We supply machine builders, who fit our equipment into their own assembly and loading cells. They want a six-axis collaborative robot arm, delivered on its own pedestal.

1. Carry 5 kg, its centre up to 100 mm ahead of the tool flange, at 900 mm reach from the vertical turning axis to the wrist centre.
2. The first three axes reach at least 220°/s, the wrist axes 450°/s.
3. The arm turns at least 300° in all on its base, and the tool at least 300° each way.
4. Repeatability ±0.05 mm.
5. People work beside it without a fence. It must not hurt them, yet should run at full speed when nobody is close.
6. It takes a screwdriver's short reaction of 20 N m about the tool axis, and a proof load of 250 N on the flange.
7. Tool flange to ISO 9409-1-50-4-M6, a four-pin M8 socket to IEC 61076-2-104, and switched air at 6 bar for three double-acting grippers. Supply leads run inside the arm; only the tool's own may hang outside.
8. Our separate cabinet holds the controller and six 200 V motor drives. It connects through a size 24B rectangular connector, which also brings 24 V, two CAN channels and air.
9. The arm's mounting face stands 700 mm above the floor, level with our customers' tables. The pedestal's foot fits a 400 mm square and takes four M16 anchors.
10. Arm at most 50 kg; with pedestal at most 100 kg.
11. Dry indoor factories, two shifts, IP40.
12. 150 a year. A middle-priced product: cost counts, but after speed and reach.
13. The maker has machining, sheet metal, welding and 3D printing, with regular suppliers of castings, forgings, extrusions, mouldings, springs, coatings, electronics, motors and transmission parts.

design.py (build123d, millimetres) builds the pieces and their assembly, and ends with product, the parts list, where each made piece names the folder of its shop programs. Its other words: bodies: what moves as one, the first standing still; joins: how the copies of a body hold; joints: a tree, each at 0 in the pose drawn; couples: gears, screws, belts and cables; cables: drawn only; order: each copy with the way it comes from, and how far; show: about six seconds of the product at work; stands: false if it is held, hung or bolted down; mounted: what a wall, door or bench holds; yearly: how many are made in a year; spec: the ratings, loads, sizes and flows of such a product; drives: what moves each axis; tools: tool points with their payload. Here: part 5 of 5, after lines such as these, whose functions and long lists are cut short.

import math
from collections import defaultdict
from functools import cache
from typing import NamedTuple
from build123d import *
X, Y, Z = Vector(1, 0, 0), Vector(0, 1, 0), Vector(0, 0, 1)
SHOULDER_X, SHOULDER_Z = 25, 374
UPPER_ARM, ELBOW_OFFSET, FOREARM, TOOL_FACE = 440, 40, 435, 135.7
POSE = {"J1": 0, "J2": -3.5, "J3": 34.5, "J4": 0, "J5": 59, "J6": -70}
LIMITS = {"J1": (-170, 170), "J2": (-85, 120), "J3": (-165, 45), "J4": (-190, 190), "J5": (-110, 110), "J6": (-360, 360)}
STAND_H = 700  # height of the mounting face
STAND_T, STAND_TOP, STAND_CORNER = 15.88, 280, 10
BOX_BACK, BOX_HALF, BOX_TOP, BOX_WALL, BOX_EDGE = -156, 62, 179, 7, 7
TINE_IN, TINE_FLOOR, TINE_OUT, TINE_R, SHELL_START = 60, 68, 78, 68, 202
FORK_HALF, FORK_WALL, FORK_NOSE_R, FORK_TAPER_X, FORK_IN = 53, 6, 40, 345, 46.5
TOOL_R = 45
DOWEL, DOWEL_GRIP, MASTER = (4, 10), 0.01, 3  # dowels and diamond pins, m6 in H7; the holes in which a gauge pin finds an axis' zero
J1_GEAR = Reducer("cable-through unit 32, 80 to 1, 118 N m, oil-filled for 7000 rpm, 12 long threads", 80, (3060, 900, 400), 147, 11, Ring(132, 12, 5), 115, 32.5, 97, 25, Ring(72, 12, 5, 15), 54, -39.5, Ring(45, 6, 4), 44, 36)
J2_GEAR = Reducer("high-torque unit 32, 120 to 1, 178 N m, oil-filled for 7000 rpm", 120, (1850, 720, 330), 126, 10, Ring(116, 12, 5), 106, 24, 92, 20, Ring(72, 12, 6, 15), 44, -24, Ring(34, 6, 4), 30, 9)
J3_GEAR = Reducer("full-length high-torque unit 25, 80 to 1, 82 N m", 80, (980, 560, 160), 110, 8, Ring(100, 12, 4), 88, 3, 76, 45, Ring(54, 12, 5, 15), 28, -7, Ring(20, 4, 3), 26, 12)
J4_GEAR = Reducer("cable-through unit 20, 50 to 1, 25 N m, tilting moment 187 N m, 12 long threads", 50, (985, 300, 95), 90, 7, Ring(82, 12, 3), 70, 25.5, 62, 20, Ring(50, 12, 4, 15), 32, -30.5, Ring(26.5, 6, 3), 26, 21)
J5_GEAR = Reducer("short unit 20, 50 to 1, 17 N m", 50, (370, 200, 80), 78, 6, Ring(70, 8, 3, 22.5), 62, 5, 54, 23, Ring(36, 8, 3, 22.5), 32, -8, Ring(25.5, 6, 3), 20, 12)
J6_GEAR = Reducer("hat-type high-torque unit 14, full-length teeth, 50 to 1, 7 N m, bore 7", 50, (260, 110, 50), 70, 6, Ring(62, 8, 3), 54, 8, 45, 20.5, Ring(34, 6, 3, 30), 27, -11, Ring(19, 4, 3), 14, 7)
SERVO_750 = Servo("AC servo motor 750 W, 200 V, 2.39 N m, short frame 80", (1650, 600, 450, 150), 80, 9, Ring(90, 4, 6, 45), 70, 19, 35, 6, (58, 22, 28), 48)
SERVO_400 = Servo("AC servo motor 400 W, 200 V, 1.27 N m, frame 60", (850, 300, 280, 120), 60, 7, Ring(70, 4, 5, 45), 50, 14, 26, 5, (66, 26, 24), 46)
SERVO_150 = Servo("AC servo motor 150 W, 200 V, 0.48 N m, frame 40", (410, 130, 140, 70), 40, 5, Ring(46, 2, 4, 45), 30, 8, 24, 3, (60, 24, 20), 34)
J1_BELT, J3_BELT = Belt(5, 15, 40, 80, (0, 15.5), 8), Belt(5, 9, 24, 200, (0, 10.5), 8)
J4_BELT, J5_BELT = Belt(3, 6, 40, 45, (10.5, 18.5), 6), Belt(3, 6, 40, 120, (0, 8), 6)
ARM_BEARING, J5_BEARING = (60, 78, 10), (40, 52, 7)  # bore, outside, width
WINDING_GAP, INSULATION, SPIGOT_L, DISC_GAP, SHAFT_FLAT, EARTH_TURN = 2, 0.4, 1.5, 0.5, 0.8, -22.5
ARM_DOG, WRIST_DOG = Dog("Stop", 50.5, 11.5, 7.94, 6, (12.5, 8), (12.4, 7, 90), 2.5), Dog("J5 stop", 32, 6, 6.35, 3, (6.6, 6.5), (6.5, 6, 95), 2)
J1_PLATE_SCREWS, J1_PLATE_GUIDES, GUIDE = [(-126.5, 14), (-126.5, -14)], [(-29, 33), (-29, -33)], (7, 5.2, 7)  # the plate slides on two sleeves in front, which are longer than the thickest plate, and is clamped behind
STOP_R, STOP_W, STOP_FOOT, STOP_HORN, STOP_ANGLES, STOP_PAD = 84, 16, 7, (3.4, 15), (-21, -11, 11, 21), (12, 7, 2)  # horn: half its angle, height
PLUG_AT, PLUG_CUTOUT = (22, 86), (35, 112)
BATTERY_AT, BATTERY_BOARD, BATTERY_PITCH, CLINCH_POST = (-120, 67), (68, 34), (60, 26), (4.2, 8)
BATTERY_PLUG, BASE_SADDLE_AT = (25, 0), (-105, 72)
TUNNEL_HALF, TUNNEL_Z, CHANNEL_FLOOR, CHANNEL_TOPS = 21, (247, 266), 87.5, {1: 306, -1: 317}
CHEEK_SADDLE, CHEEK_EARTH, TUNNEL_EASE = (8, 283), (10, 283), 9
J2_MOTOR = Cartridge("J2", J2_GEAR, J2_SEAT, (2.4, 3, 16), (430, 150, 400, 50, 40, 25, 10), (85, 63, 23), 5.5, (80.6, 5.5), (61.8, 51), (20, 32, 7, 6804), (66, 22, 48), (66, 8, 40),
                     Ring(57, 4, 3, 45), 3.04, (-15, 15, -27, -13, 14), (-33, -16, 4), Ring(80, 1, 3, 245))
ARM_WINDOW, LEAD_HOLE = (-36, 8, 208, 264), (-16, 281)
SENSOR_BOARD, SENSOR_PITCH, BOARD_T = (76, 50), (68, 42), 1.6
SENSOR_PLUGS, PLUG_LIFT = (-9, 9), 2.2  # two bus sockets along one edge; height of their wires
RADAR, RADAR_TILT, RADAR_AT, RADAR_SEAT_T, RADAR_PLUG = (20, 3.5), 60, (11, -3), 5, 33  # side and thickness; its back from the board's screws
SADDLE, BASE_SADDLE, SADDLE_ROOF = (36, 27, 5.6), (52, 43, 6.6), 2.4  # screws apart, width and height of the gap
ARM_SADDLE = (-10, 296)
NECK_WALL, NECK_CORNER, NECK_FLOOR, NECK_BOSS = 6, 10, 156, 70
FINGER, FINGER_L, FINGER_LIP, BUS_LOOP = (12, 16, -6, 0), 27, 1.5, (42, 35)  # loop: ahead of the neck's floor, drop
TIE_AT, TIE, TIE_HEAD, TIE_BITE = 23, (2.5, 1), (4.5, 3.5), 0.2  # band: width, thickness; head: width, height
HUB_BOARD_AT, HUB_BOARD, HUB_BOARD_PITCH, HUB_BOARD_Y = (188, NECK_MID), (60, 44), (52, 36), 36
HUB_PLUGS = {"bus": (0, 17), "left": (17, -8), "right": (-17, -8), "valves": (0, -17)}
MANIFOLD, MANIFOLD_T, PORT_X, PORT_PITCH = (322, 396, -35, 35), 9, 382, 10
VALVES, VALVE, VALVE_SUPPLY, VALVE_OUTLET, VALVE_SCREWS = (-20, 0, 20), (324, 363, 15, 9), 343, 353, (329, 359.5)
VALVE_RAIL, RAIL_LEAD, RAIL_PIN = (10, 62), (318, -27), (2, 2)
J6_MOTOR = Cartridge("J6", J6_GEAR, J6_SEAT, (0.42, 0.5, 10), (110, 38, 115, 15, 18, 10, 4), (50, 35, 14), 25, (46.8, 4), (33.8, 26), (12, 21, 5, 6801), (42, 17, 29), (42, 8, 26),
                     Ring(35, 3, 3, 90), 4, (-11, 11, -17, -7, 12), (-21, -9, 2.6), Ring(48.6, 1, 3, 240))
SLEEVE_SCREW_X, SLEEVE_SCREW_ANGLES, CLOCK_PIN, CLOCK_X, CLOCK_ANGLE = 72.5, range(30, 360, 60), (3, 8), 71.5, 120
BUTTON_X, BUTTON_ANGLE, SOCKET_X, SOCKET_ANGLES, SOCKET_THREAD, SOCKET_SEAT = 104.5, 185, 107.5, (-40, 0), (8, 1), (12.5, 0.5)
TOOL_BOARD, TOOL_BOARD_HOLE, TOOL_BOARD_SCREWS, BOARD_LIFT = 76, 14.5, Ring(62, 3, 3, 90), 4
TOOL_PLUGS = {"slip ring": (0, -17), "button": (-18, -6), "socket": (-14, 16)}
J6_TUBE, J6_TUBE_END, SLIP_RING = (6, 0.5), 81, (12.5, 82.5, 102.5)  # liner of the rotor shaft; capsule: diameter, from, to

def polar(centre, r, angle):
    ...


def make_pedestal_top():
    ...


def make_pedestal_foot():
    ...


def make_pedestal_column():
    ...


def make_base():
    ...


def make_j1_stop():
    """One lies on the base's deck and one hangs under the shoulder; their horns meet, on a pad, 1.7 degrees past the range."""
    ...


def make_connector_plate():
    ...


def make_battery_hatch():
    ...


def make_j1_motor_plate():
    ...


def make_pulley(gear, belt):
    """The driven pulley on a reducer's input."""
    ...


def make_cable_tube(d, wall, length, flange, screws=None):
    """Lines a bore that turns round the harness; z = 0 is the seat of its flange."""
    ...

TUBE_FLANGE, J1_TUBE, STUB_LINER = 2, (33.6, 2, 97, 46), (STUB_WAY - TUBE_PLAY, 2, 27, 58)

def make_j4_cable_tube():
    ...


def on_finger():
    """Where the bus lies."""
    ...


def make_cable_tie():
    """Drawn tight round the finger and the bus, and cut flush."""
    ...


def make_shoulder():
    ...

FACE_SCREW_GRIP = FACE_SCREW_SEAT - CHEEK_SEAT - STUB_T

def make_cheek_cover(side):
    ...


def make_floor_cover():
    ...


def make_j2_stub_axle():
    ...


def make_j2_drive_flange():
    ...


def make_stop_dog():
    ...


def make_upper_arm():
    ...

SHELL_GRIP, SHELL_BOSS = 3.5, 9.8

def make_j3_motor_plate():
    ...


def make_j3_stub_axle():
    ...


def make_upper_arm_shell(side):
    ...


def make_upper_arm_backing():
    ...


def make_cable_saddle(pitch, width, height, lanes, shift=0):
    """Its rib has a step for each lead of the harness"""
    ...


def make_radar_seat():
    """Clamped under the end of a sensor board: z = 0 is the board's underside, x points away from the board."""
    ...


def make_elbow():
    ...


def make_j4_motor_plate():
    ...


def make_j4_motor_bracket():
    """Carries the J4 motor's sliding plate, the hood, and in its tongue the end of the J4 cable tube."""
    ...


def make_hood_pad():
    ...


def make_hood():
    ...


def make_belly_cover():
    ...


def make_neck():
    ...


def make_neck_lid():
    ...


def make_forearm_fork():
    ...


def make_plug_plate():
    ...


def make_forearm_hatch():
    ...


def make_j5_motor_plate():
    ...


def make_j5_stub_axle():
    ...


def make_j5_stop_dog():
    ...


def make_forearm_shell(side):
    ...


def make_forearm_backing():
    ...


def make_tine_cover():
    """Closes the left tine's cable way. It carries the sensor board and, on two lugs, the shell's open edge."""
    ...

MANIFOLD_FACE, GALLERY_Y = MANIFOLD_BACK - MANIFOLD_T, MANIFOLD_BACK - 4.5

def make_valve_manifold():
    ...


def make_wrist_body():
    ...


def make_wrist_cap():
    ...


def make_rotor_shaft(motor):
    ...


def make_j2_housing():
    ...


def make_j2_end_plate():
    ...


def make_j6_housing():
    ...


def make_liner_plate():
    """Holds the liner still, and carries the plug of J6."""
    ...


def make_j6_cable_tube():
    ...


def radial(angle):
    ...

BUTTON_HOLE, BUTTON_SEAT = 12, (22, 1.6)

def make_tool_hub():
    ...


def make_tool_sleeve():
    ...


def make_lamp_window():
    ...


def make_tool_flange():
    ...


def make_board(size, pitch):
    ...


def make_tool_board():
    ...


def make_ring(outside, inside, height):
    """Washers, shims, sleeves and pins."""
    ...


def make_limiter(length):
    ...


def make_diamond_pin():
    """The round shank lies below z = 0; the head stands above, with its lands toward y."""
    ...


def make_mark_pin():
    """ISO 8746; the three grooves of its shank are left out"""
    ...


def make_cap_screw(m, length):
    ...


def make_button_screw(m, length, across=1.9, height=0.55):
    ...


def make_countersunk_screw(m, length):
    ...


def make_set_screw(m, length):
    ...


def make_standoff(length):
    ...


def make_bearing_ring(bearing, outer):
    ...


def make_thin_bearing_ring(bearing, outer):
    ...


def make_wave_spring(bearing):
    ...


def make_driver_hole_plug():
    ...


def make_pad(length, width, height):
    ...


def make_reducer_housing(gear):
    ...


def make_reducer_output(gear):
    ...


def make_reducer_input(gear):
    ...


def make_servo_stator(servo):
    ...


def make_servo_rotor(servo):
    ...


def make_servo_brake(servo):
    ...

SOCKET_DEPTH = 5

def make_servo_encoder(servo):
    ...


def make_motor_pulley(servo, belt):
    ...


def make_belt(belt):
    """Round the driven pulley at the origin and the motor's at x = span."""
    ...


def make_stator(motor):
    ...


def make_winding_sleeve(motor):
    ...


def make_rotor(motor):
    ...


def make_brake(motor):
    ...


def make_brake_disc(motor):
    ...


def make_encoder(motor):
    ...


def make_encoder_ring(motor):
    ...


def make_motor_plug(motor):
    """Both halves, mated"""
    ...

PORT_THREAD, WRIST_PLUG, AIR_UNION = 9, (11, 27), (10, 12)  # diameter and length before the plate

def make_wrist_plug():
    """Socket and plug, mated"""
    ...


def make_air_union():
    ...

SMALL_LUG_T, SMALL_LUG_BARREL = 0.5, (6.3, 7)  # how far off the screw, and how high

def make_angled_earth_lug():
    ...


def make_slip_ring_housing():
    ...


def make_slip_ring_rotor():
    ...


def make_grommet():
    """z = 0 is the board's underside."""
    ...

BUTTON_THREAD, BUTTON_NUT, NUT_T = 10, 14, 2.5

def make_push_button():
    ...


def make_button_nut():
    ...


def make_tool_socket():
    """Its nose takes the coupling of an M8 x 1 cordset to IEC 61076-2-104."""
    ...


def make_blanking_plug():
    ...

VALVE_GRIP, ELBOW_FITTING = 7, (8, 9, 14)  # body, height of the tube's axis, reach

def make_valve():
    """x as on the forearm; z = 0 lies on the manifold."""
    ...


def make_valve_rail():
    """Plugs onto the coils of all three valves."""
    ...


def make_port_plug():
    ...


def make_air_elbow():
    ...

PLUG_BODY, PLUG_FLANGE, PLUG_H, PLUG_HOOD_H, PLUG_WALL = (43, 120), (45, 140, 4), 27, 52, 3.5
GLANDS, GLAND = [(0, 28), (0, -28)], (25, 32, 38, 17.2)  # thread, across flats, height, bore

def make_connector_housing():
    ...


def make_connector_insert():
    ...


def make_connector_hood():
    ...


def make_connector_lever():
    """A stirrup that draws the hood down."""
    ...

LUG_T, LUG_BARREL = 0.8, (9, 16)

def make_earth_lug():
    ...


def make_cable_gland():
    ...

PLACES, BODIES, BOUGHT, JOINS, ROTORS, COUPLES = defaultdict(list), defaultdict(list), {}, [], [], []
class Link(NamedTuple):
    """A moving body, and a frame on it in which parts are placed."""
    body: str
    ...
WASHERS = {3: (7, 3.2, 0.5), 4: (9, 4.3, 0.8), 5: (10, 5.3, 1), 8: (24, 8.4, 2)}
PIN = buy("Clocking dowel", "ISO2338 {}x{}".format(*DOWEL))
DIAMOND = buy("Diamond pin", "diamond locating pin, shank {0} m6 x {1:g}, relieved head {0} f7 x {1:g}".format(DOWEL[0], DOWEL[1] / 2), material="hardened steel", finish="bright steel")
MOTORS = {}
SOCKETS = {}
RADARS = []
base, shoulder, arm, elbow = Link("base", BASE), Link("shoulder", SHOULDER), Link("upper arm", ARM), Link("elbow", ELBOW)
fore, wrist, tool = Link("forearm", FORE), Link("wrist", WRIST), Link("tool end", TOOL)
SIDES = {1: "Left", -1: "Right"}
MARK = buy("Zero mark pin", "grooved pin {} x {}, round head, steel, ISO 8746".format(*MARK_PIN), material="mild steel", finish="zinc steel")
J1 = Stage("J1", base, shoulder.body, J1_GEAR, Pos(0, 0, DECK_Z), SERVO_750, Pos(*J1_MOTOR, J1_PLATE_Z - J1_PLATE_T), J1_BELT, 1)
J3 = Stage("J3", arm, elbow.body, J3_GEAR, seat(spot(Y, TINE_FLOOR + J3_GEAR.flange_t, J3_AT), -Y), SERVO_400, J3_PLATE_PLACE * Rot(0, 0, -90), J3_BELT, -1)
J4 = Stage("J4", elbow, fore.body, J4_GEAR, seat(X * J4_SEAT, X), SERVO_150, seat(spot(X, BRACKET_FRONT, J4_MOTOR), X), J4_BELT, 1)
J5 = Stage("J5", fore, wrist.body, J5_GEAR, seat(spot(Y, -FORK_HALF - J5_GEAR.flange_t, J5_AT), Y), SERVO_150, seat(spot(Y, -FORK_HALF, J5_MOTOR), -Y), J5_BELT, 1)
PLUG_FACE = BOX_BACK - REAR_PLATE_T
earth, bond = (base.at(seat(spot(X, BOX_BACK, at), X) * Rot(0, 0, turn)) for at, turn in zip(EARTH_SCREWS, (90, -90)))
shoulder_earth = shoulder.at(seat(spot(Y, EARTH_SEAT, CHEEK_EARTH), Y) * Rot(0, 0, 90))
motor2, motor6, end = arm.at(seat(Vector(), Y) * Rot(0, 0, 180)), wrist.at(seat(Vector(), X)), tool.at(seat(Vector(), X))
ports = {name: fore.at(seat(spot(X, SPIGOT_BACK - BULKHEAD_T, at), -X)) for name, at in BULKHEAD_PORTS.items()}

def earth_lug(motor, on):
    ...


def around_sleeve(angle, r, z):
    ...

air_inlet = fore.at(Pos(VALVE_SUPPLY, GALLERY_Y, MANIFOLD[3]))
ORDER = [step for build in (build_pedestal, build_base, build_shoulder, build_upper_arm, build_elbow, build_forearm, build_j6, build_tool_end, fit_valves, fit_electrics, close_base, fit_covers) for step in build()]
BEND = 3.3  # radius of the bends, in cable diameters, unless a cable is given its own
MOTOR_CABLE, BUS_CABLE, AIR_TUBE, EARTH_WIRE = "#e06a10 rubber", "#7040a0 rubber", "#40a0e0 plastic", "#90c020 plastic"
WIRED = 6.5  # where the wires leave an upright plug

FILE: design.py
def lay(d, finish, *legs, bend=BEND):
    """A cable round corner points; each leg is a link and the points that are fast to it."""
    corners = [(link.body, Vector(link.point(*p))) for link, *points in legs for p in points]
    ways = [(b - a).normalized() for (_, a), (_, b) in zip(corners, corners[1:])]
    through = [(*corners[0], ways[0])]
    for (body, p), a, b in zip(corners[1:], ways, ways[1:]):
        half, r = math.radians(a.get_angle(b)) / 2, bend * d
        middle = [(body, p + (b - a).normalized() * r * (1 / math.cos(half) - 1), (a + b).normalized())] if half > 0.4 else []
        through += [(body, p - a * r * math.tan(half), a), *middle, (body, p + b * r * math.tan(half), b)] if half > 0.03 else [(body, p, (a + b).normalized())]
    return {"d": d, "finish": finish, "through": [[body, [round(c, 2) for c in p], [round(c, 4) for c in way]] for body, p, way in through + [(*corners[-1], ways[-1])]]}


class Lane(NamedTuple):
    """A cable's place in the harness: across the flat runs, and in the round bores."""
    d: float
    flat: float
    round: tuple


LANES = {"J2": Lane(6.5, -16.4, (-9.5, -3.3)), "J4": Lane(5.5, -10.1, (-8.5, 3)), "J3": Lane(6.5, -3.8, (-2.7, -3.3)), "air": Lane(4, 1.7, (-1.2, 2.4)),
         "J5": Lane(5.5, 6.8, (3.7, -3)), "J6": Lane(5.5, 12.6, (4, 3)), "bus": Lane(4, 17.6, (8.9, 0)), "bond": Lane(3, 21.3, (9, 5.5))}
ELBOW_LANES = {"J4": Lane(5.5, -10.1, (-9, 0)), "air": Lane(4, -5, (-2.2, 3)), "J5": Lane(5.5, 0, (-2.9, -2)), "J6": Lane(5.5, 5.8, (2.9, -2)), "bus": Lane(4, 10.8, (2.2, 3))}
LANE_SHIFT = -1.6  # of all lanes under the saddles of base and cheek
INSERT_X, IN_CHEEK, IN_HUB, ON_TINE, IN_TUNNEL = PLUG_FACE - PLUG_FLANGE[2], -104.7, -54, -TINE_FLOOR - 2.8, 254


def through_j1(name, start=None):
    """From the connector, under the saddle beside the J1 motor, and up through J1."""
    d, a, (p, q) = LANES[name]
    z, y, wall = BASE_SADDLE_AT[1] + a + LANE_SHIFT, PLUG_AT[0] + 9, BOX_HALF - BOX_WALL - d / 2 - 0.05
    start = start or (base, (INSERT_X, y, z), (-150, y, z))
    return [start, (base, (-125, wall, z), (p - 4, wall, z), (p, q, z + 18), (p, q, 140)), (shoulder, (p, q, IN_TUNNEL + 5 + q))]


def to_upper_arm(name):
    """Under the saddle in the right cheek, as a round bundle along the axis of J2, and up the arm's waist."""
    d, a, (p, q) = LANES[name]
    floor, (x, z) = -CHANNEL_FLOOR - d / 2 - 0.05, CHEEK_SADDLE
    return through_j1(name) + [(shoulder, (a, -50, IN_TUNNEL), (a, floor, IN_TUNNEL), (x + a + 1.7, floor, z + 15), (SHOULDER_X + 0.85 * a, IN_CHEEK + 3.2, 325), (SHOULDER_X + p, IN_CHEEK - q, SHOULDER_Z + q)),
                               (arm, (p, IN_HUB - q, q), (p - 3, IN_HUB + 5.5 - q, 62))]


def on_tine(name):
    """Where a lead lies on the floor of the right tine."""
    return -TINE_FLOOR - ELBOW_LANES[name].d / 2 - 0.05


def to_elbow(name, start=None):
    """Out of the window, under the saddle of the right tine, and in along the axis of J3."""
    _, a, (p, q) = ELBOW_LANES[name]
    x, z = ARM_SADDLE
    start = start or to_upper_arm(name) + [(arm, (a - 14, -50, 205), (a - 13, ON_TINE - 2, 250), (x + a, on_tine(name), z - 14))]
    return start + [(arm, (x + a, on_tine(name), 360), (p, -80 - q, 398), (p, -80 - q, UPPER_ARM + q))]


def to_neck(name, start=None):
    """Round the loop in the elbow, and through J4."""
    _, _, (p, q) = ELBOW_LANES[name]
    return to_elbow(name, start) + [(elbow, (p, p - 14, q - ELBOW_OFFSET), (q - 47, p - 8, q - ELBOW_OFFSET - 3), (q - 47, p, -q)), (fore, (NECK_FLOOR + 8, p, -q))]


def to_port(name):
    tip, end = (AIR_UNION[1], 3) if name == "air" else (WRIST_PLUG[1],) * 2
    return to_neck(name) + [(ports[name], (0, 0, tip + 6), (0, 0, end))]


def to_hub(start, hub):
    """The bus through J4, along the finger, and round a loop that lets the lid be lifted."""
    (p, q), (y, z), (ahead, drop), (u, v) = ELBOW_LANES["bus"].round, on_finger(), BUS_LOOP, HUB_PLUGS["bus"]
    along = (fore, (NECK_FLOOR + 4, p, -q), (NECK_FLOOR + TIE_AT - 6, y, z), (NECK_FLOOR + ahead, y, z), (NECK_FLOOR + ahead, y, z - drop))
    return [*to_neck("bus", start)[:-1], along, back((*top_plug(hub, (u, v), 8), (u - drop, v, WIRED + 8)))]


def from_port(name, lead):
    return ports[name], (0, 0, -PORT_THREAD), (0, 0, -PORT_THREAD - lead)


def plugged(joint, lead):
    return SOCKETS[joint], (0, 0, lead), (0, 0, -SOCKET_DEPTH)


def board_of(piece, number, link):
    return Link(link.body, PLACES[piece][number - 1] * Pos(0, 0, BOARD_T))


def edge_plug(sensor, k, lead):
    """From a sensor board's socket outward."""
    return sensor, (SENSOR_PLUGS[k], -SENSOR_BOARD[1] / 2 + 1, PLUG_LIFT), (SENSOR_PLUGS[k], -SENSOR_BOARD[1] / 2 - lead, PLUG_LIFT)


def top_plug(on, at, lead):
    return on, (*at, 1), (*at, WIRED + lead)


def back(leg):
    return leg[0], *leg[:0:-1]


def motor_inlet(motor, on, *before):
    """Into the end of a cartridge's plug."""
    _, u, v0, v1, height = motor.plug
    return on, *[(u + du, (v0 + v1) / 2, motor.plate_back - height + 4) for du in (*before, 0)]

def motor_wires(motor, on):
    """From a cartridge's plug to its windings, earth lug, brake and encoder."""
    (u0, _, v0, _, height), (u, v, d), lug, r = motor.plug, motor.lead, earth_lug(motor, on), motor.brake[0] / 2
    z, barrel = motor.plate_back - height + 4, polar(motor.earth.at()[0], SMALL_LUG_BARREL[0], EARTH_TURN)
    return [lay(d, MOTOR_CABLE, (on, (u0, v, z), (u, v, z), (u, v, motor.back), (0.95 * u, 0.95 * v, motor.wall + WINDING_GAP))),
            lay(1.6, EARTH_WIRE, (on, (barrel[0], v0, z)), (lug, (SMALL_LUG_BARREL[0], 0, motor.back - SMALL_LUG_T - z), (SMALL_LUG_BARREL[0], 0, SMALL_LUG_BARREL[1]))),
            *[lay(2, "black rubber", (on, (at, v0, z), (at, -r - 3, z), (at, -r - 3, to - 6), (at, -math.sqrt(r * r - at * at), to)), bend=3.05) for at, to in ((0, motor.back - 9), (5, motor.brake_back - 1))]]


def service_loop(tool_board, plug, r, z, angles, fitting, depth):
    """Long enough to be plugged with the sleeve held off the hub."""
    ring = [(*(radial(angle) * r + Z * z),) for angle in angles]
    return lay(2, "black rubber", (tool_board, (*TOOL_PLUGS[plug], 1)), (end, (*TOOL_PLUGS[plug], z), *ring), (fitting, (0, 0, -depth - 8), (0, 0, -depth)))


def harness():
    sensors = [board_of("Sensor board", k + 1, link) for k, link in enumerate((arm, fore, arm, fore))]
    left_arm, left_fore, right_arm, right_fore = sensors
    hub, tool_board, battery = board_of("Hub board", 1, fore), board_of("Tool board", 1, tool), board_of("Battery board", 1, base)
    (hole_x, hole_z), on_fork, gland_x = LEAD_HOLE, FORK_HALF + 3.5, PLUG_FACE - PLUG_H - PLUG_HOOD_H + 10
    y, (upper, lower) = PLUG_AT[0], (PLUG_AT[1] + v for _, v in GLANDS)
    on_floor, on_foot = 8.6 - STAND_H, 8.6 - STAND_H + STAND_T
    barrel = lambda lug, lead: (lug, (LUG_BARREL[1] + lead, 0, LUG_T + 2.3), (LUG_BARREL[1], 0, LUG_T + 2.3))
    to_wrist = lambda z: (fore, (365, on_fork, z), (400, 67, z), (FOREARM, 67.5, z))
    return [
        lay(17, "black rubber", (base, (gland_x, y, upper), (-326, y, upper), (-378, y, 22), (-352, y, -60), (-150, 50, -235), (-150, 50, on_foot), (-240, 230, on_foot), (-290, 330, on_floor)), bend=3.6),
        lay(17, "black rubber", (base, (gland_x, y, lower), (-366, y, lower), (-340, y + 4, -40), (-165, 70, -140), (-125, 72, -260), (-125, 72, on_foot), (-210, 240, on_foot), (-260, 340, on_floor)), bend=3.05),
        lay(3, EARTH_WIRE, (base, (INSERT_X, y - 10, 50), (-146, y - 10, 50), (-148, y - 14, 76)), barrel(earth, 28)),
        lay(3, EARTH_WIRE, *through_j1("bond", back(barrel(bond, 42))), barrel(shoulder_earth, CHEEK_EARTH[1] - LUG_BARREL[1] - IN_TUNNEL)),
        lay(3, "black rubber", (base, (INSERT_X, y - 10, 110), (-138, y - 10, 110), (-132, -20, 100)), (battery, (BATTERY_PLUG[0], 9, 16), (*BATTERY_PLUG, 1))),
        lay(6.5, MOTOR_CABLE, (base, (INSERT_X, y, 38), (-149, y, 38), (-118, 8, 3.5)), plugged("J1", 18.1)),
        lay(6.5, MOTOR_CABLE, *to_upper_arm("J2"), (arm, (-7, -36, 150), (-53, -42, 150), (-45, -52, 40)), motor_inlet(J2_MOTOR, motor2, 27)),
        lay(6.5, MOTOR_CABLE, *to_upper_arm("J3"), (arm, (-3, -36, 95), (5, -28, 150)), plugged("J3", 40)),
        lay(5.5, MOTOR_CABLE, *to_elbow("J4"), (elbow, (-9, -36, -ELBOW_OFFSET), (-32, -38, 0)), plugged("J4", 21)),
        *[lay(5.5, MOTOR_CABLE, *to_port(name)) for name in ("J5", "J6")],
        lay(5.5, MOTOR_CABLE, from_port("J5", 22), plugged("J5", 22)),
        lay(5.5, MOTOR_CABLE, from_port("J6", 16), (fore, (268, on_fork, 2)), to_wrist(2), (wrist, (0.6, 38, 2)), motor_inlet(J6_MOTOR, motor6, 10.9)),
        *motor_wires(J2_MOTOR, motor2), *motor_wires(J6_MOTOR, motor6),
        lay(4, AIR_TUBE, *to_port("air")),
        lay(4, AIR_TUBE, (ports["air"], (0, 0, -2), (0, 0, -24)), (fore, (268, -25, 8), (268, -57, 8), (270, -57, 44), (309, -57, 44)), (air_inlet, (-28, 0, ELBOW_FITTING[1]), (-4, 0, ELBOW_FITTING[1]))),
        lay(4, BUS_CABLE, *to_upper_arm("bus"), (arm, (12, -46, 120), (-56, -10, 190), (-53, 28, hole_z - 7), (hole_x - 2.2, 40, hole_z), (hole_x - 2.2, 72, hole_z)), back(edge_plug(left_arm, 1, 28))),
        lay(4, BUS_CABLE, edge_plug(left_arm, 0, 26), (arm, (hole_x + 2.2, 72, hole_z), (hole_x + 2.2, -76, hole_z)), back(edge_plug(right_arm, 1, 26))),
        lay(4, BUS_CABLE, *to_hub([edge_plug(right_arm, 0, 42), (arm, (ARM_SADDLE[0] + ELBOW_LANES["bus"].flat, on_tine("bus"), 268))], hub)),
        lay(4, BUS_CABLE, top_plug(hub, HUB_PLUGS["left"], 8), (fore, (250, 20, 14), (276, on_fork + 1, 11), (313, on_fork + 1, 9)), back(edge_plug(left_fore, 1, 18)), bend=3.05),
        lay(4, BUS_CABLE, top_plug(hub, HUB_PLUGS["right"], 8), (fore, (250, 20, -20), (270, -20, -9), (266, -56.5, -9), (232, -56.5, -9)), back(edge_plug(right_fore, 1, 21)), bend=3.05),
        lay(3.5, "black rubber", top_plug(hub, HUB_PLUGS["valves"], 8), (fore, (250, 20, -3), (272, -18, -2), (272, -64, -2), (283, -64, RAIL_LEAD[1]), (RAIL_LEAD[0], -64, RAIL_LEAD[1]), (RAIL_LEAD[0], MANIFOLD_FACE - 0.5, RAIL_LEAD[1]))),
        *[lay(1.6, BUS_CABLE, (sensors[k // 2], ((-1) ** (k + 1) * RADAR_PLUG, 0, PLUG_LIFT)), (radar, (1.5 - RADAR[0] / 2, 0, 0))) for k, radar in enumerate(RADARS)],
        lay(3, BUS_CABLE, edge_plug(left_fore, 0, 21), (fore, (314, on_fork, -9)), to_wrist(-3), (wrist, (-4, 46, -3), (-16, 30, 4), (-34, 17, 0), (-34, 0, 0), (J6_TUBE_END - 4, 0, 0))),
        lay(2, BUS_CABLE, (end, (0, 0, SLIP_RING[2]), (0, 0, SLIP_RING[2] + 7)), back(top_plug(tool_board, TOOL_PLUGS["slip ring"], 16))),
        service_loop(tool_board, "button", 28, 99, range(-60, 121, 60), around_sleeve(BUTTON_ANGLE, TOOL_R - BUTTON_SEAT[1], BUTTON_X), BUTTON_THREAD + 4),
        service_loop(tool_board, "socket", 25, 112.5, range(20, 261, 60), around_sleeve(SOCKET_ANGLES[0], TOOL_R - SOCKET_SEAT[1], SOCKET_X), 9)]


# ======== Product ========

BLUE, BLACK, ANODISED = "#0a3fe0 paint", "#1b1b1e paint", "#2a282c anodised aluminium"
A356, AL, SHEET, STEEL, C45, PA12 = "aluminium A356", "aluminium 6061-T6", "aluminium 5052-H32", "mild steel S235", "steel C45", "PA12"
MADE = {
    STEEL: {"Pedestal foot": BLACK, "Pedestal column": BLACK, "Pedestal top": BLACK, **{f"J{k} motor plate": "zinc steel" for k in (1, 3, 4, 5)}},
    A356: {"Base": BLACK, "Shoulder": BLUE, "Upper arm": BLACK, "Elbow": BLACK, "Forearm fork": BLACK},
    SHEET: {"Connector plate": "aluminium", "Battery hatch": BLACK, "Floor cover": BLUE, "Forearm hatch": BLACK, "Upper arm backing": BLACK, "Forearm backing": BLACK,
            "J2 end plate": "aluminium", "Plug plate": "aluminium"},
    AL: {"J1 pulley": "aluminium", "J3 pulley": "aluminium", "J4 pulley": "aluminium", "J5 pulley": "aluminium", "J2 housing": "aluminium", "Liner plate": "aluminium", "J4 motor bracket": "aluminium", "Hood pad": BLACK,
         "Neck": BLACK, "Valve manifold": ANODISED, "Wrist body": BLACK, "J6 housing": ANODISED, "Tool hub": ANODISED, "Tool sleeve": ANODISED, "Tool flange": "aluminium"},
    C45: {name: "blackened steel" for name in ("J2 drive flange", "J2 stub axle", "J3 stub axle", "J5 stub axle", "J2 rotor shaft", "J6 rotor shaft", "J1 stop", "Stop dog", "J5 stop dog")},
    "stainless steel 304": {"J6 cable tube": "stainless steel"},
    "PC-ABS": {**{f"{hand} {link} shell": BLUE for hand in SIDES.values() for link in ("upper arm", "forearm")}, "Hood": BLACK, "Belly cover": BLACK},
    PA12: {"Left cheek cover": BLUE, "Right cheek cover": BLUE, "Neck lid": BLACK, "Tine cover": BLACK, "Wrist cap": BLACK, "Radar seat": "black plastic",
           **{name: "white plastic" for name in ("J1 cable tube", "J4 cable tube", "Stub liner", "Cable saddle", "Harness saddle")}},
    "resin": {"Lamp window": "#f0eaff plastic"},
    "FR4": {**{f"{name} board": "green plastic" for name in ("Battery", "Hub", "Tool")}, "Sensor board": "black plastic"}}
# joint: carrier, moving link, axis through that link's origin, rated and peak torque in N m, degrees a second
AXES = {"J1": (base, shoulder, Z, 118, 304, 370), "J2": (shoulder, arm, Y, 178, 459, 260), "J3": (arm, elbow.at(Pos(0, 0, -ELBOW_OFFSET)), Y, 71, 178, 410),
        "J4": (elbow, fore, X, 16, 50, 550), "J5": (fore, wrist, Y, 16, 39, 550), "J6": (wrist, tool, X, 7, 23, 820)}
ARM_GRAMS, PEDESTAL_GRAMS = 44500, 39000


def copies(piece, shape):
    return [place * shape for place in PLACES[piece]]


if __name__ == "__main__":
    assembly = Compound(children=[
        *copies("Pedestal foot", make_pedestal_foot()),  # Pedestal foot
        *copies("Pedestal column", make_pedestal_column()),  # Pedestal column
        *copies("Pedestal top", make_pedestal_top()),  # Pedestal top
        *copies("Base", make_base()),  # Base
        *copies("J1 pulley", make_pulley(J1_GEAR, J1_BELT)),  # J1 pulley
        *copies("Harness saddle", make_cable_saddle(*BASE_SADDLE, LANES, LANE_SHIFT)),  # Harness saddle
        *copies("J1 motor plate", make_j1_motor_plate()),  # J1 motor plate
        *copies("J1 stop", make_j1_stop()),  # J1 stop
        *copies("Shoulder", make_shoulder()),  # Shoulder
        *copies("J1 cable tube", make_cable_tube(*J1_TUBE)),  # J1 cable tube
        *copies("Floor cover", make_floor_cover()),  # Floor cover
        *copies("J2 housing", make_j2_housing()),  # J2 housing
        *copies("J2 rotor shaft", make_rotor_shaft(J2_MOTOR)),  # J2 rotor shaft
        *copies("J2 end plate", make_j2_end_plate()),  # J2 end plate
        *copies("Stop dog", make_stop_dog()),  # Stop dog
        *copies("Upper arm", make_upper_arm()),  # Upper arm
        *copies("J2 drive flange", make_j2_drive_flange()),  # J2 drive flange
        *copies("J2 stub axle", make_j2_stub_axle()),  # J2 stub axle
        *copies("Stub liner", make_cable_tube(*STUB_LINER)),  # Stub liner
        *copies("Elbow", make_elbow()),  # Elbow
        *copies("J4 pulley", make_pulley(J4_GEAR, J4_BELT)),  # J4 pulley
        *copies("J4 motor bracket", make_j4_motor_bracket()),  # J4 motor bracket
        *copies("J4 motor plate", make_j4_motor_plate()),  # J4 motor plate
        *copies("Belly cover", make_belly_cover()),  # Belly cover
        *copies("J3 pulley", make_pulley(J3_GEAR, J3_BELT)),  # J3 pulley
        *copies("J3 stub axle", make_j3_stub_axle()),  # J3 stub axle
        *copies("J3 motor plate", make_j3_motor_plate()),  # J3 motor plate
        *copies("Neck", make_neck()),  # Neck
        *copies("J4 cable tube", make_j4_cable_tube()),  # J4 cable tube
        *copies("Forearm fork", make_forearm_fork()),  # Forearm fork
        *copies("Plug plate", make_plug_plate()),  # Plug plate
        *copies("Wrist body", make_wrist_body()),  # Wrist body
        *copies("Wrist cap", make_wrist_cap()),  # Wrist cap
        *copies("J5 stop dog", make_j5_stop_dog()),  # J5 stop dog
        *copies("J5 pulley", make_pulley(J5_GEAR, J5_BELT)),  # J5 pulley
        *copies("J5 stub axle", make_j5_stub_axle()),  # J5 stub axle
        *copies("J5 motor plate", make_j5_motor_plate()),  # J5 motor plate
        *copies("J6 rotor shaft", make_rotor_shaft(J6_MOTOR)),  # J6 rotor shaft
        *copies("J6 housing", make_j6_housing()),  # J6 housing
        *copies("Liner plate", make_liner_plate()),  # Liner plate
        *copies("J6 cable tube", make_j6_cable_tube()),  # J6 cable tube
        *copies("Tool hub", make_tool_hub()),  # Tool hub
        *copies("Tool board", make_tool_board()),  # Tool board
        *copies("Tool sleeve", make_tool_sleeve()),  # Tool sleeve
        *copies("Tool flange", make_tool_flange()),  # Tool flange
        *copies("Lamp window", make_lamp_window()),  # Lamp window
        *copies("Valve manifold", make_valve_manifold()),  # Valve manifold
        *copies("Forearm backing", make_forearm_backing()),  # Forearm backing
        *copies("Cable saddle", make_cable_saddle(*SADDLE, ELBOW_LANES)),  # Cable saddle
        *copies("Tine cover", make_tine_cover()),  # Tine cover
        *copies("Radar seat", make_radar_seat()),  # Radar seat
        *copies("Sensor board", make_board(SENSOR_BOARD, SENSOR_PITCH)),  # Sensor board
        *copies("Neck lid", make_neck_lid()),  # Neck lid
        *copies("Hub board", make_board(HUB_BOARD, HUB_BOARD_PITCH)),  # Hub board
        *copies("Battery hatch", make_battery_hatch()),  # Battery hatch
        *copies("Battery board", make_board(BATTERY_BOARD, BATTERY_PITCH)),  # Battery board
        *copies("Connector plate", make_connector_plate()),  # Connector plate
        *copies("Hood", make_hood()),  # Hood
        *copies("Hood pad", make_hood_pad()),  # Hood pad
        *copies("Forearm hatch", make_forearm_hatch()),  # Forearm hatch
        *copies("Left cheek cover", make_cheek_cover(1)),  # Left cheek cover
        *copies("Left upper arm shell", make_upper_arm_shell(1)),  # Left upper arm shell
        *copies("Upper arm backing", make_upper_arm_backing()),  # Upper arm backing
        *copies("Left forearm shell", make_forearm_shell(1)),  # Left forearm shell
        *copies("Right cheek cover", make_cheek_cover(-1)),  # Right cheek cover
        *copies("Right upper arm shell", make_upper_arm_shell(-1)),  # Right upper arm shell
        *copies("Right forearm shell", make_forearm_shell(-1)),  # Right forearm shell
        *copies("J1 reducer housing", make_reducer_housing(J1_GEAR)),  # J1 reducer housing
        *copies("J1 reducer output", make_reducer_output(J1_GEAR)),  # J1 reducer output
        *copies("J1 reducer input", make_reducer_input(J1_GEAR)),  # J1 reducer input
        *copies("J3 reducer housing", make_reducer_housing(J3_GEAR)),  # J3 reducer housing
        *copies("J3 reducer output", make_reducer_output(J3_GEAR)),  # J3 reducer output
        *copies("J3 reducer input", make_reducer_input(J3_GEAR)),  # J3 reducer input
        *copies("J4 reducer housing", make_reducer_housing(J4_GEAR)),  # J4 reducer housing
        *copies("J4 reducer output", make_reducer_output(J4_GEAR)),  # J4 reducer output
        *copies("J4 reducer input", make_reducer_input(J4_GEAR)),  # J4 reducer input
        *copies("J5 reducer housing", make_reducer_housing(J5_GEAR)),  # J5 reducer housing
        *copies("J5 reducer output", make_reducer_output(J5_GEAR)),  # J5 reducer output
        *copies("J5 reducer input", make_reducer_input(J5_GEAR)),  # J5 reducer input
        *copies("Servo 750 W stator", make_servo_stator(SERVO_750)),  # Servo 750 W stator
        *copies("Servo 750 W rotor", make_servo_rotor(SERVO_750)),  # Servo 750 W rotor
        *copies("Servo 750 W brake", make_servo_brake(SERVO_750)),  # Servo 750 W brake
        *copies("Servo 750 W encoder", make_servo_encoder(SERVO_750)),  # Servo 750 W encoder
        *copies("Motor pulley 5M-40T", make_motor_pulley(SERVO_750, J1_BELT)),  # Motor pulley 5M-40T
        *copies("J1 belt", make_belt(J1_BELT)),  # J1 belt
        *copies("Guide sleeve", make_ring(*GUIDE)),  # Guide sleeve
        *copies("Stop pad", make_pad(*STOP_PAD)),  # Stop pad
        *copies("Stop buffer", make_ring(ARM_DOG.buffer[0], 0, ARM_DOG.buffer[1])),  # Stop buffer
        *copies("J5 stop buffer", make_ring(WRIST_DOG.buffer[0], 0, WRIST_DOG.buffer[1])),  # J5 stop buffer
        *copies("Wave spring 60", make_wave_spring(ARM_BEARING)),  # Wave spring 60
        *copies("Wave spring 40", make_wave_spring(J5_BEARING)),  # Wave spring 40
        *copies("J2 reducer housing", make_reducer_housing(J2_GEAR)),  # J2 reducer housing
        *copies("J2 reducer output", make_reducer_output(J2_GEAR)),  # J2 reducer output
        *copies("J2 reducer input", make_reducer_input(J2_GEAR)),  # J2 reducer input
        *copies("J2 bearing outer ring", make_thin_bearing_ring(ARM_BEARING, True)),  # J2 bearing outer ring
        *copies("J2 bearing inner ring", make_thin_bearing_ring(ARM_BEARING, False)),  # J2 bearing inner ring
        *copies("J3 bearing outer ring", make_thin_bearing_ring(ARM_BEARING, True)),  # J3 bearing outer ring
        *copies("J3 bearing inner ring", make_thin_bearing_ring(ARM_BEARING, False)),  # J3 bearing inner ring
        *copies("Servo 150 W stator", make_servo_stator(SERVO_150)),  # Servo 150 W stator
        *copies("Servo 150 W rotor", make_servo_rotor(SERVO_150)),  # Servo 150 W rotor
        *copies("Servo 150 W brake", make_servo_brake(SERVO_150)),  # Servo 150 W brake
        *copies("Servo 150 W encoder", make_servo_encoder(SERVO_150)),  # Servo 150 W encoder
        *copies("Motor pulley 3M-40T", make_motor_pulley(SERVO_150, J4_BELT)),  # Motor pulley 3M-40T
        *copies("J4 belt", make_belt(J4_BELT)),  # J4 belt
        *copies("Servo 400 W stator", make_servo_stator(SERVO_400)),  # Servo 400 W stator
        *copies("Servo 400 W rotor", make_servo_rotor(SERVO_400)),  # Servo 400 W rotor
        *copies("Servo 400 W brake", make_servo_brake(SERVO_400)),  # Servo 400 W brake
        *copies("Servo 400 W encoder", make_servo_encoder(SERVO_400)),  # Servo 400 W encoder
        *copies("Motor pulley 5M-24T", make_motor_pulley(SERVO_400, J3_BELT)),  # Motor pulley 5M-24T
        *copies("J3 belt", make_belt(J3_BELT)),  # J3 belt
        *copies("J5 bearing outer ring", make_thin_bearing_ring(J5_BEARING, True)),  # J5 bearing outer ring
        *copies("J5 bearing inner ring", make_thin_bearing_ring(J5_BEARING, False)),  # J5 bearing inner ring
        *copies("J5 belt", make_belt(J5_BELT)),  # J5 belt
        *copies("J6 reducer housing", make_reducer_housing(J6_GEAR)),  # J6 reducer housing
        *copies("J6 reducer output", make_reducer_output(J6_GEAR)),  # J6 reducer output
        *copies("J6 reducer input", make_reducer_input(J6_GEAR)),  # J6 reducer input
        *copies("J2 motor stator", make_stator(J2_MOTOR)),  # J2 motor stator
        *copies("J2 motor rotor", make_rotor(J2_MOTOR)),  # J2 motor rotor
        *copies("J2 winding sleeve", make_winding_sleeve(J2_MOTOR)),  # J2 winding sleeve
        *copies("J2 rotor bearing outer ring", make_bearing_ring(J2_MOTOR.bearing, True)),  # J2 rotor bearing outer ring
        *copies("J2 rotor bearing inner ring", make_bearing_ring(J2_MOTOR.bearing, False)),  # J2 rotor bearing inner ring
        *copies("J2 brake", make_brake(J2_MOTOR)),  # J2 brake
        *copies("J2 brake disc", make_brake_disc(J2_MOTOR)),  # J2 brake disc
        *copies("J2 encoder", make_encoder(J2_MOTOR)),  # J2 encoder
        *copies("J2 encoder ring", make_encoder_ring(J2_MOTOR)),  # J2 encoder ring
        *copies("J2 plug", make_motor_plug(J2_MOTOR)),  # J2 plug
        *copies("J6 motor stator", make_stator(J6_MOTOR)),  # J6 motor stator
        *copies("J6 motor rotor", make_rotor(J6_MOTOR)),  # J6 motor rotor
        *copies("J6 winding sleeve", make_winding_sleeve(J6_MOTOR)),  # J6 winding sleeve
        *copies("J6 rotor bearing outer ring", make_bearing_ring(J6_MOTOR.bearing, True)),  # J6 rotor bearing outer ring
        *copies("J6 rotor bearing inner ring", make_bearing_ring(J6_MOTOR.bearing, False)),  # J6 rotor bearing inner ring
        *copies("J6 brake", make_brake(J6_MOTOR)),  # J6 brake
        *copies("J6 brake disc", make_brake_disc(J6_MOTOR)),  # J6 brake disc
        *copies("J6 encoder", make_encoder(J6_MOTOR)),  # J6 encoder
        *copies("J6 encoder ring", make_encoder_ring(J6_MOTOR)),  # J6 encoder ring
        *copies("J6 plug", make_motor_plug(J6_MOTOR)),  # J6 plug
        *copies("Angled earth lug", make_angled_earth_lug()),  # Angled earth lug
        *copies("Slip ring housing", make_slip_ring_housing()),  # Slip ring housing
        *copies("Slip ring rotor", make_slip_ring_rotor()),  # Slip ring rotor
        *copies("Grommet", make_grommet()),  # Grommet
        *copies("Wrist plug", make_wrist_plug()),  # Wrist plug
        *copies("Radar", make_pad(RADAR[0], *RADAR)),  # Radar
        *copies("Guide button", make_push_button()),  # Guide button
        *copies("Button nut", make_button_nut()),  # Button nut
        *copies("Tool socket", make_tool_socket()),  # Tool socket
        *copies("Blanking plug", make_blanking_plug()),  # Blanking plug
        *copies("Port plug", make_port_plug()),  # Port plug
        *copies("Air elbow", make_air_elbow()),  # Air elbow
        *copies("Solenoid valve", make_valve()),  # Solenoid valve
        *copies("Valve plug rail", make_valve_rail()),  # Valve plug rail
        *copies("Air union", make_air_union()),  # Air union
        *copies("Earth lug", make_earth_lug()),  # Earth lug
        *copies("Connector housing", make_connector_housing()),  # Connector housing
        *copies("Connector insert", make_connector_insert()),  # Connector insert
        *copies("Connector lever", make_connector_lever()),  # Connector lever
        *copies("Connector hood", make_connector_hood()),  # Connector hood
        *copies("Cable gland", make_cable_gland()),  # Cable gland
        *copies("Base washer", make_ring(*WASHERS[8])),  # Base washer
        *copies("Driver hole plug", make_driver_hole_plug()),  # Driver hole plug
        *copies("Board screw", make_button_screw(2.9, 9.5, height=0.8)),  # Board screw
        *copies("Clinch standoff", make_ring(CLINCH_POST[0], 3, CLINCH_POST[1])),  # Clinch standoff
        *copies("Dowel", make_ring(6, 0, 20)),  # Dowel
        *copies("Clocking dowel", make_ring(DOWEL[0], 0, DOWEL[1])),  # Clocking dowel
        *copies("Diamond pin", make_diamond_pin()),  # Diamond pin
        *copies("Compression limiter 3.5", make_limiter(SHELL_GRIP)),  # Compression limiter 3.5
        *copies("Compression limiter 15.5", make_limiter(FACE_SCREW_GRIP)),  # Compression limiter 15.5
        *copies("Pull dowel", make_ring(6, 0, 14)),  # Pull dowel
        *copies("Sleeve pin", make_ring(CLOCK_PIN[0], 0, CLOCK_PIN[1])),  # Sleeve pin
        *copies("Board spacer", make_ring(6, 3.2, BOARD_LIFT)),  # Board spacer
        *copies("Lock washer", make_ring(8, 4.3, LUG_T)),  # Lock washer
        *copies("Shell screw", make_button_screw(2.9, 13, height=0.8)),  # Shell screw
        *copies("Small lock washer", make_ring(6, 3.2, SMALL_LUG_T)),  # Small lock washer
        *copies("Button screw M3x5", make_button_screw(3, 5)),  # Button screw M3x5
        *copies("Button screw M3x6", make_button_screw(3, 6)),  # Button screw M3x6
        *copies("Button screw M3x8", make_button_screw(3, 8)),  # Button screw M3x8
        *copies("Button screw M4x6", make_button_screw(4, 6)),  # Button screw M4x6
        *copies("Cap screw M3x8", make_cap_screw(3, 8)),  # Cap screw M3x8
        *copies("Cap screw M3x10", make_cap_screw(3, 10)),  # Cap screw M3x10
        *copies("Cap screw M3x12", make_cap_screw(3, 12)),  # Cap screw M3x12
        *copies("Cap screw M3x16", make_cap_screw(3, 16)),  # Cap screw M3x16
        *copies("Cap screw M3x25", make_cap_screw(3, 25)),  # Cap screw M3x25
        *copies("Cap screw M3x35", make_cap_screw(3, 35)),  # Cap screw M3x35
        *copies("Cap screw M3x40", make_cap_screw(3, 40)),  # Cap screw M3x40
        *copies("Cap screw M4x8", make_cap_screw(4, 8)),  # Cap screw M4x8
        *copies("Cap screw M4x10", make_cap_screw(4, 10)),  # Cap screw M4x10
        *copies("Cap screw M4x12", make_cap_screw(4, 12)),  # Cap screw M4x12
        *copies("Cap screw M4x14", make_cap_screw(4, 14)),  # Cap screw M4x14
        *copies("Cap screw M4x16", make_cap_screw(4, 16)),  # Cap screw M4x16
        *copies("Cap screw M4x20", make_cap_screw(4, 20)),  # Cap screw M4x20
        *copies("Cap screw M4x25", make_cap_screw(4, 25)),  # Cap screw M4x25
        *copies("Cap screw M4x40", make_cap_screw(4, 40)),  # Cap screw M4x40
        *copies("Cap screw M4x55", make_cap_screw(4, 55)),  # Cap screw M4x55
        *copies("Cap screw M5x12", make_cap_screw(5, 12)),  # Cap screw M5x12
        *copies("Cap screw M5x14", make_cap_screw(5, 14)),  # Cap screw M5x14
        *copies("Cap screw M5x16", make_cap_screw(5, 16)),  # Cap screw M5x16
        *copies("Cap screw M5x20", make_cap_screw(5, 20)),  # Cap screw M5x20
        *copies("Cap screw M6x16", make_cap_screw(6, 16)),  # Cap screw M6x16
        *copies("Cap screw M6x20", make_cap_screw(6, 20)),  # Cap screw M6x20
        *copies("Countersunk screw M3x10", make_countersunk_screw(3, 10)),  # Countersunk screw M3x10
        *copies("Countersunk screw M3x12", make_countersunk_screw(3, 12)),  # Countersunk screw M3x12
        *copies("Countersunk screw M6x20", make_countersunk_screw(6, 20)),  # Countersunk screw M6x20
        *copies("Set screw M3x3", make_set_screw(3, 3)),  # Set screw M3x3
        *copies("Set screw M4x6", make_set_screw(4, 6)),  # Set screw M4x6
        *copies("Set screw M5x5", make_set_screw(5, 5)),  # Set screw M5x5
        *copies("Stainless button screw M4x6", make_button_screw(4, 6)),  # Stainless button screw M4x6
        *copies("Stainless button screw M4x30", make_button_screw(4, 30)),  # Stainless button screw M4x30
        *copies("Stainless cap screw M3x5", make_cap_screw(3, 5)),  # Stainless cap screw M3x5
        *copies("Stainless cap screw M3x10", make_cap_screw(3, 10)),  # Stainless cap screw M3x10
        *copies("Stainless cap screw M3x14", make_cap_screw(3, 14)),  # Stainless cap screw M3x14
        *copies("Stainless cap screw M4x6", make_cap_screw(4, 6)),  # Stainless cap screw M4x6
        *copies("Stainless cap screw M8x16", make_cap_screw(8, 16)),  # Stainless cap screw M8x16
        *copies("Stainless cap screw M8x25", make_cap_screw(8, 25)),  # Stainless cap screw M8x25
        *copies("Standoff M3x20", make_standoff(20)),  # Standoff M3x20
        *copies("Standoff M3x25", make_standoff(25)),  # Standoff M3x25
        *copies("Washer M3", make_ring(*WASHERS[3])),  # Washer M3
        *copies("Washer M4", make_ring(*WASHERS[4])),  # Washer M4
        *copies("Washer M5", make_ring(*WASHERS[5])),  # Washer M5
        *copies("Zero mark pin", make_mark_pin()),  # Zero mark pin
        *copies("Cable tie", make_cable_tie()),  # Cable tie
    ])

product = {
    "name": "Six-axis collaborative robot arm on its pedestal",
    "yearly": 150,

    "pieces": {**{name: {"folder": name.lower().replace(" ", "_"), "material": material, "finish": finish} for material, names in MADE.items() for name, finish in names.items()}, **BOUGHT},
    "bodies": {body: BODIES[body] for body in ["base", *(name for name in BODIES if name != "base")]},
    "joins": JOINS,
    "joints": [{"name": name, "type": "hinge", "on": on.body, "moves": link.body, "at": link.point(0, 0, 0), "axis": link.way(axis), "range": [limit - POSE[name] for limit in LIMITS[name]]}
               for name, (on, link, axis, *_) in AXES.items()] + ROTORS,
    "couples": COUPLES,
    # Rated and peak torque are the lesser of the reducer's and the geared motor's. The servos are enclosed, and shed their heat through their flanges into the links.
    "drives": [{"joint": name, "by": MOTORS[name], "rated": rated, "peak": peak, "speed": speed, "brake": True} for name, (*_, rated, peak, speed) in AXES.items()],
    "tools": [{"on": "Tool flange-1", "at": tool.point(TOOL_FACE, 0, 0), "payload_kg": 5}],
    # Rails, all from the control cabinet (left out) through the two cables and the base connector:
    #   200 V three-phase from six servo drives: J1, J2 4.1 A (12 A peak) on 1.0 mm2; J3 2.6 A (8 A) on 0.75 mm2; J4, J5 1.6 A (4.8 A) and J6 1.4 A (4.2 A) on 0.34 mm2.
    #   24 V 2 A for the brakes, one switched output each; 5 V for the encoders, backed by the battery board. Both run in each motor's lead; J5 and J6 are plugged again in the neck.
    #   24 V, fused at 1 A, and two CAN channels on the bus cable: upper-arm sensors, hub board, forearm sensors, slip ring, tool board (0.3 A, and the tool socket behind a 0.5 A fuse).
    #   Twelve radars watch round both arms; each sensor board reports on both channels through two controllers, and the cabinet slows or stops the arm when either sees a person or falls silent.
    #   The hub board switches the three valves; the tool board reads the guide button's two contacts and lights the windows. Air comes at 6 bar.
    #   Protective earth goes to the connector plate, from there by a bond to the shoulder, and in each motor's lead (0.75 mm2 at least) to its case or housing.
    #   The cabinet holds the breaker and each drive's overload trip; its stop button takes the torque off on two channels and drops the brakes.
    "cables": harness(),
    "order": ORDER,
    "show": [{"move": {"J1": -80, "J2": 25, "J3": -20, "J5": -5}, "seconds": 1},
             {"move": {"J2": 48, "J3": -12, "J5": -36}, "seconds": 0.6},
             {"move": {"J2": 15, "J3": -35, "J5": 20}, "seconds": 0.6},
             {"move": {"J1": 20, "J2": -10, "J3": -45, "J4": 90, "J5": -20, "J6": 120}, "seconds": 1},
             {"move": {"J1": 100, "J2": 25, "J3": -20, "J4": 0, "J5": -5, "J6": 250}, "seconds": 1},
             {"move": {"J2": 48, "J3": -12, "J5": -36}, "seconds": 0.6},
             {"move": {"J1": 0, "J2": 0, "J3": 0, "J5": 0, "J6": 0}, "seconds": 1.4}],
    "spec": {"grams": ARM_GRAMS + PEDESTAL_GRAMS, "volts": 200, "ip": 40, "mates": [["Tool flange-1", "PCD 50"]],
             "loads": [{"on": "Tool flange-1", "newtons": 250, "way": [0, 0, -1], "at": tool.point(TOOL_FACE, 0, 0)}, {"in": "Valve manifold-1", "bar": 6}],  # a proof load for the structure: five times the payload's weight
             "flows": [{"of": "air", "bar": 6, "in": fore.point(VALVE_SUPPLY, GALLERY_Y, MANIFOLD[3] - 7), "out": fore.point(VALVE_SUPPLY, GALLERY_Y, VALVES[0]), "bore": 2.5}]},  # the gallery that feeds the valves
    "stands": False,
    "mounted": ["Pedestal foot-1"]}  # by four M16 floor anchors
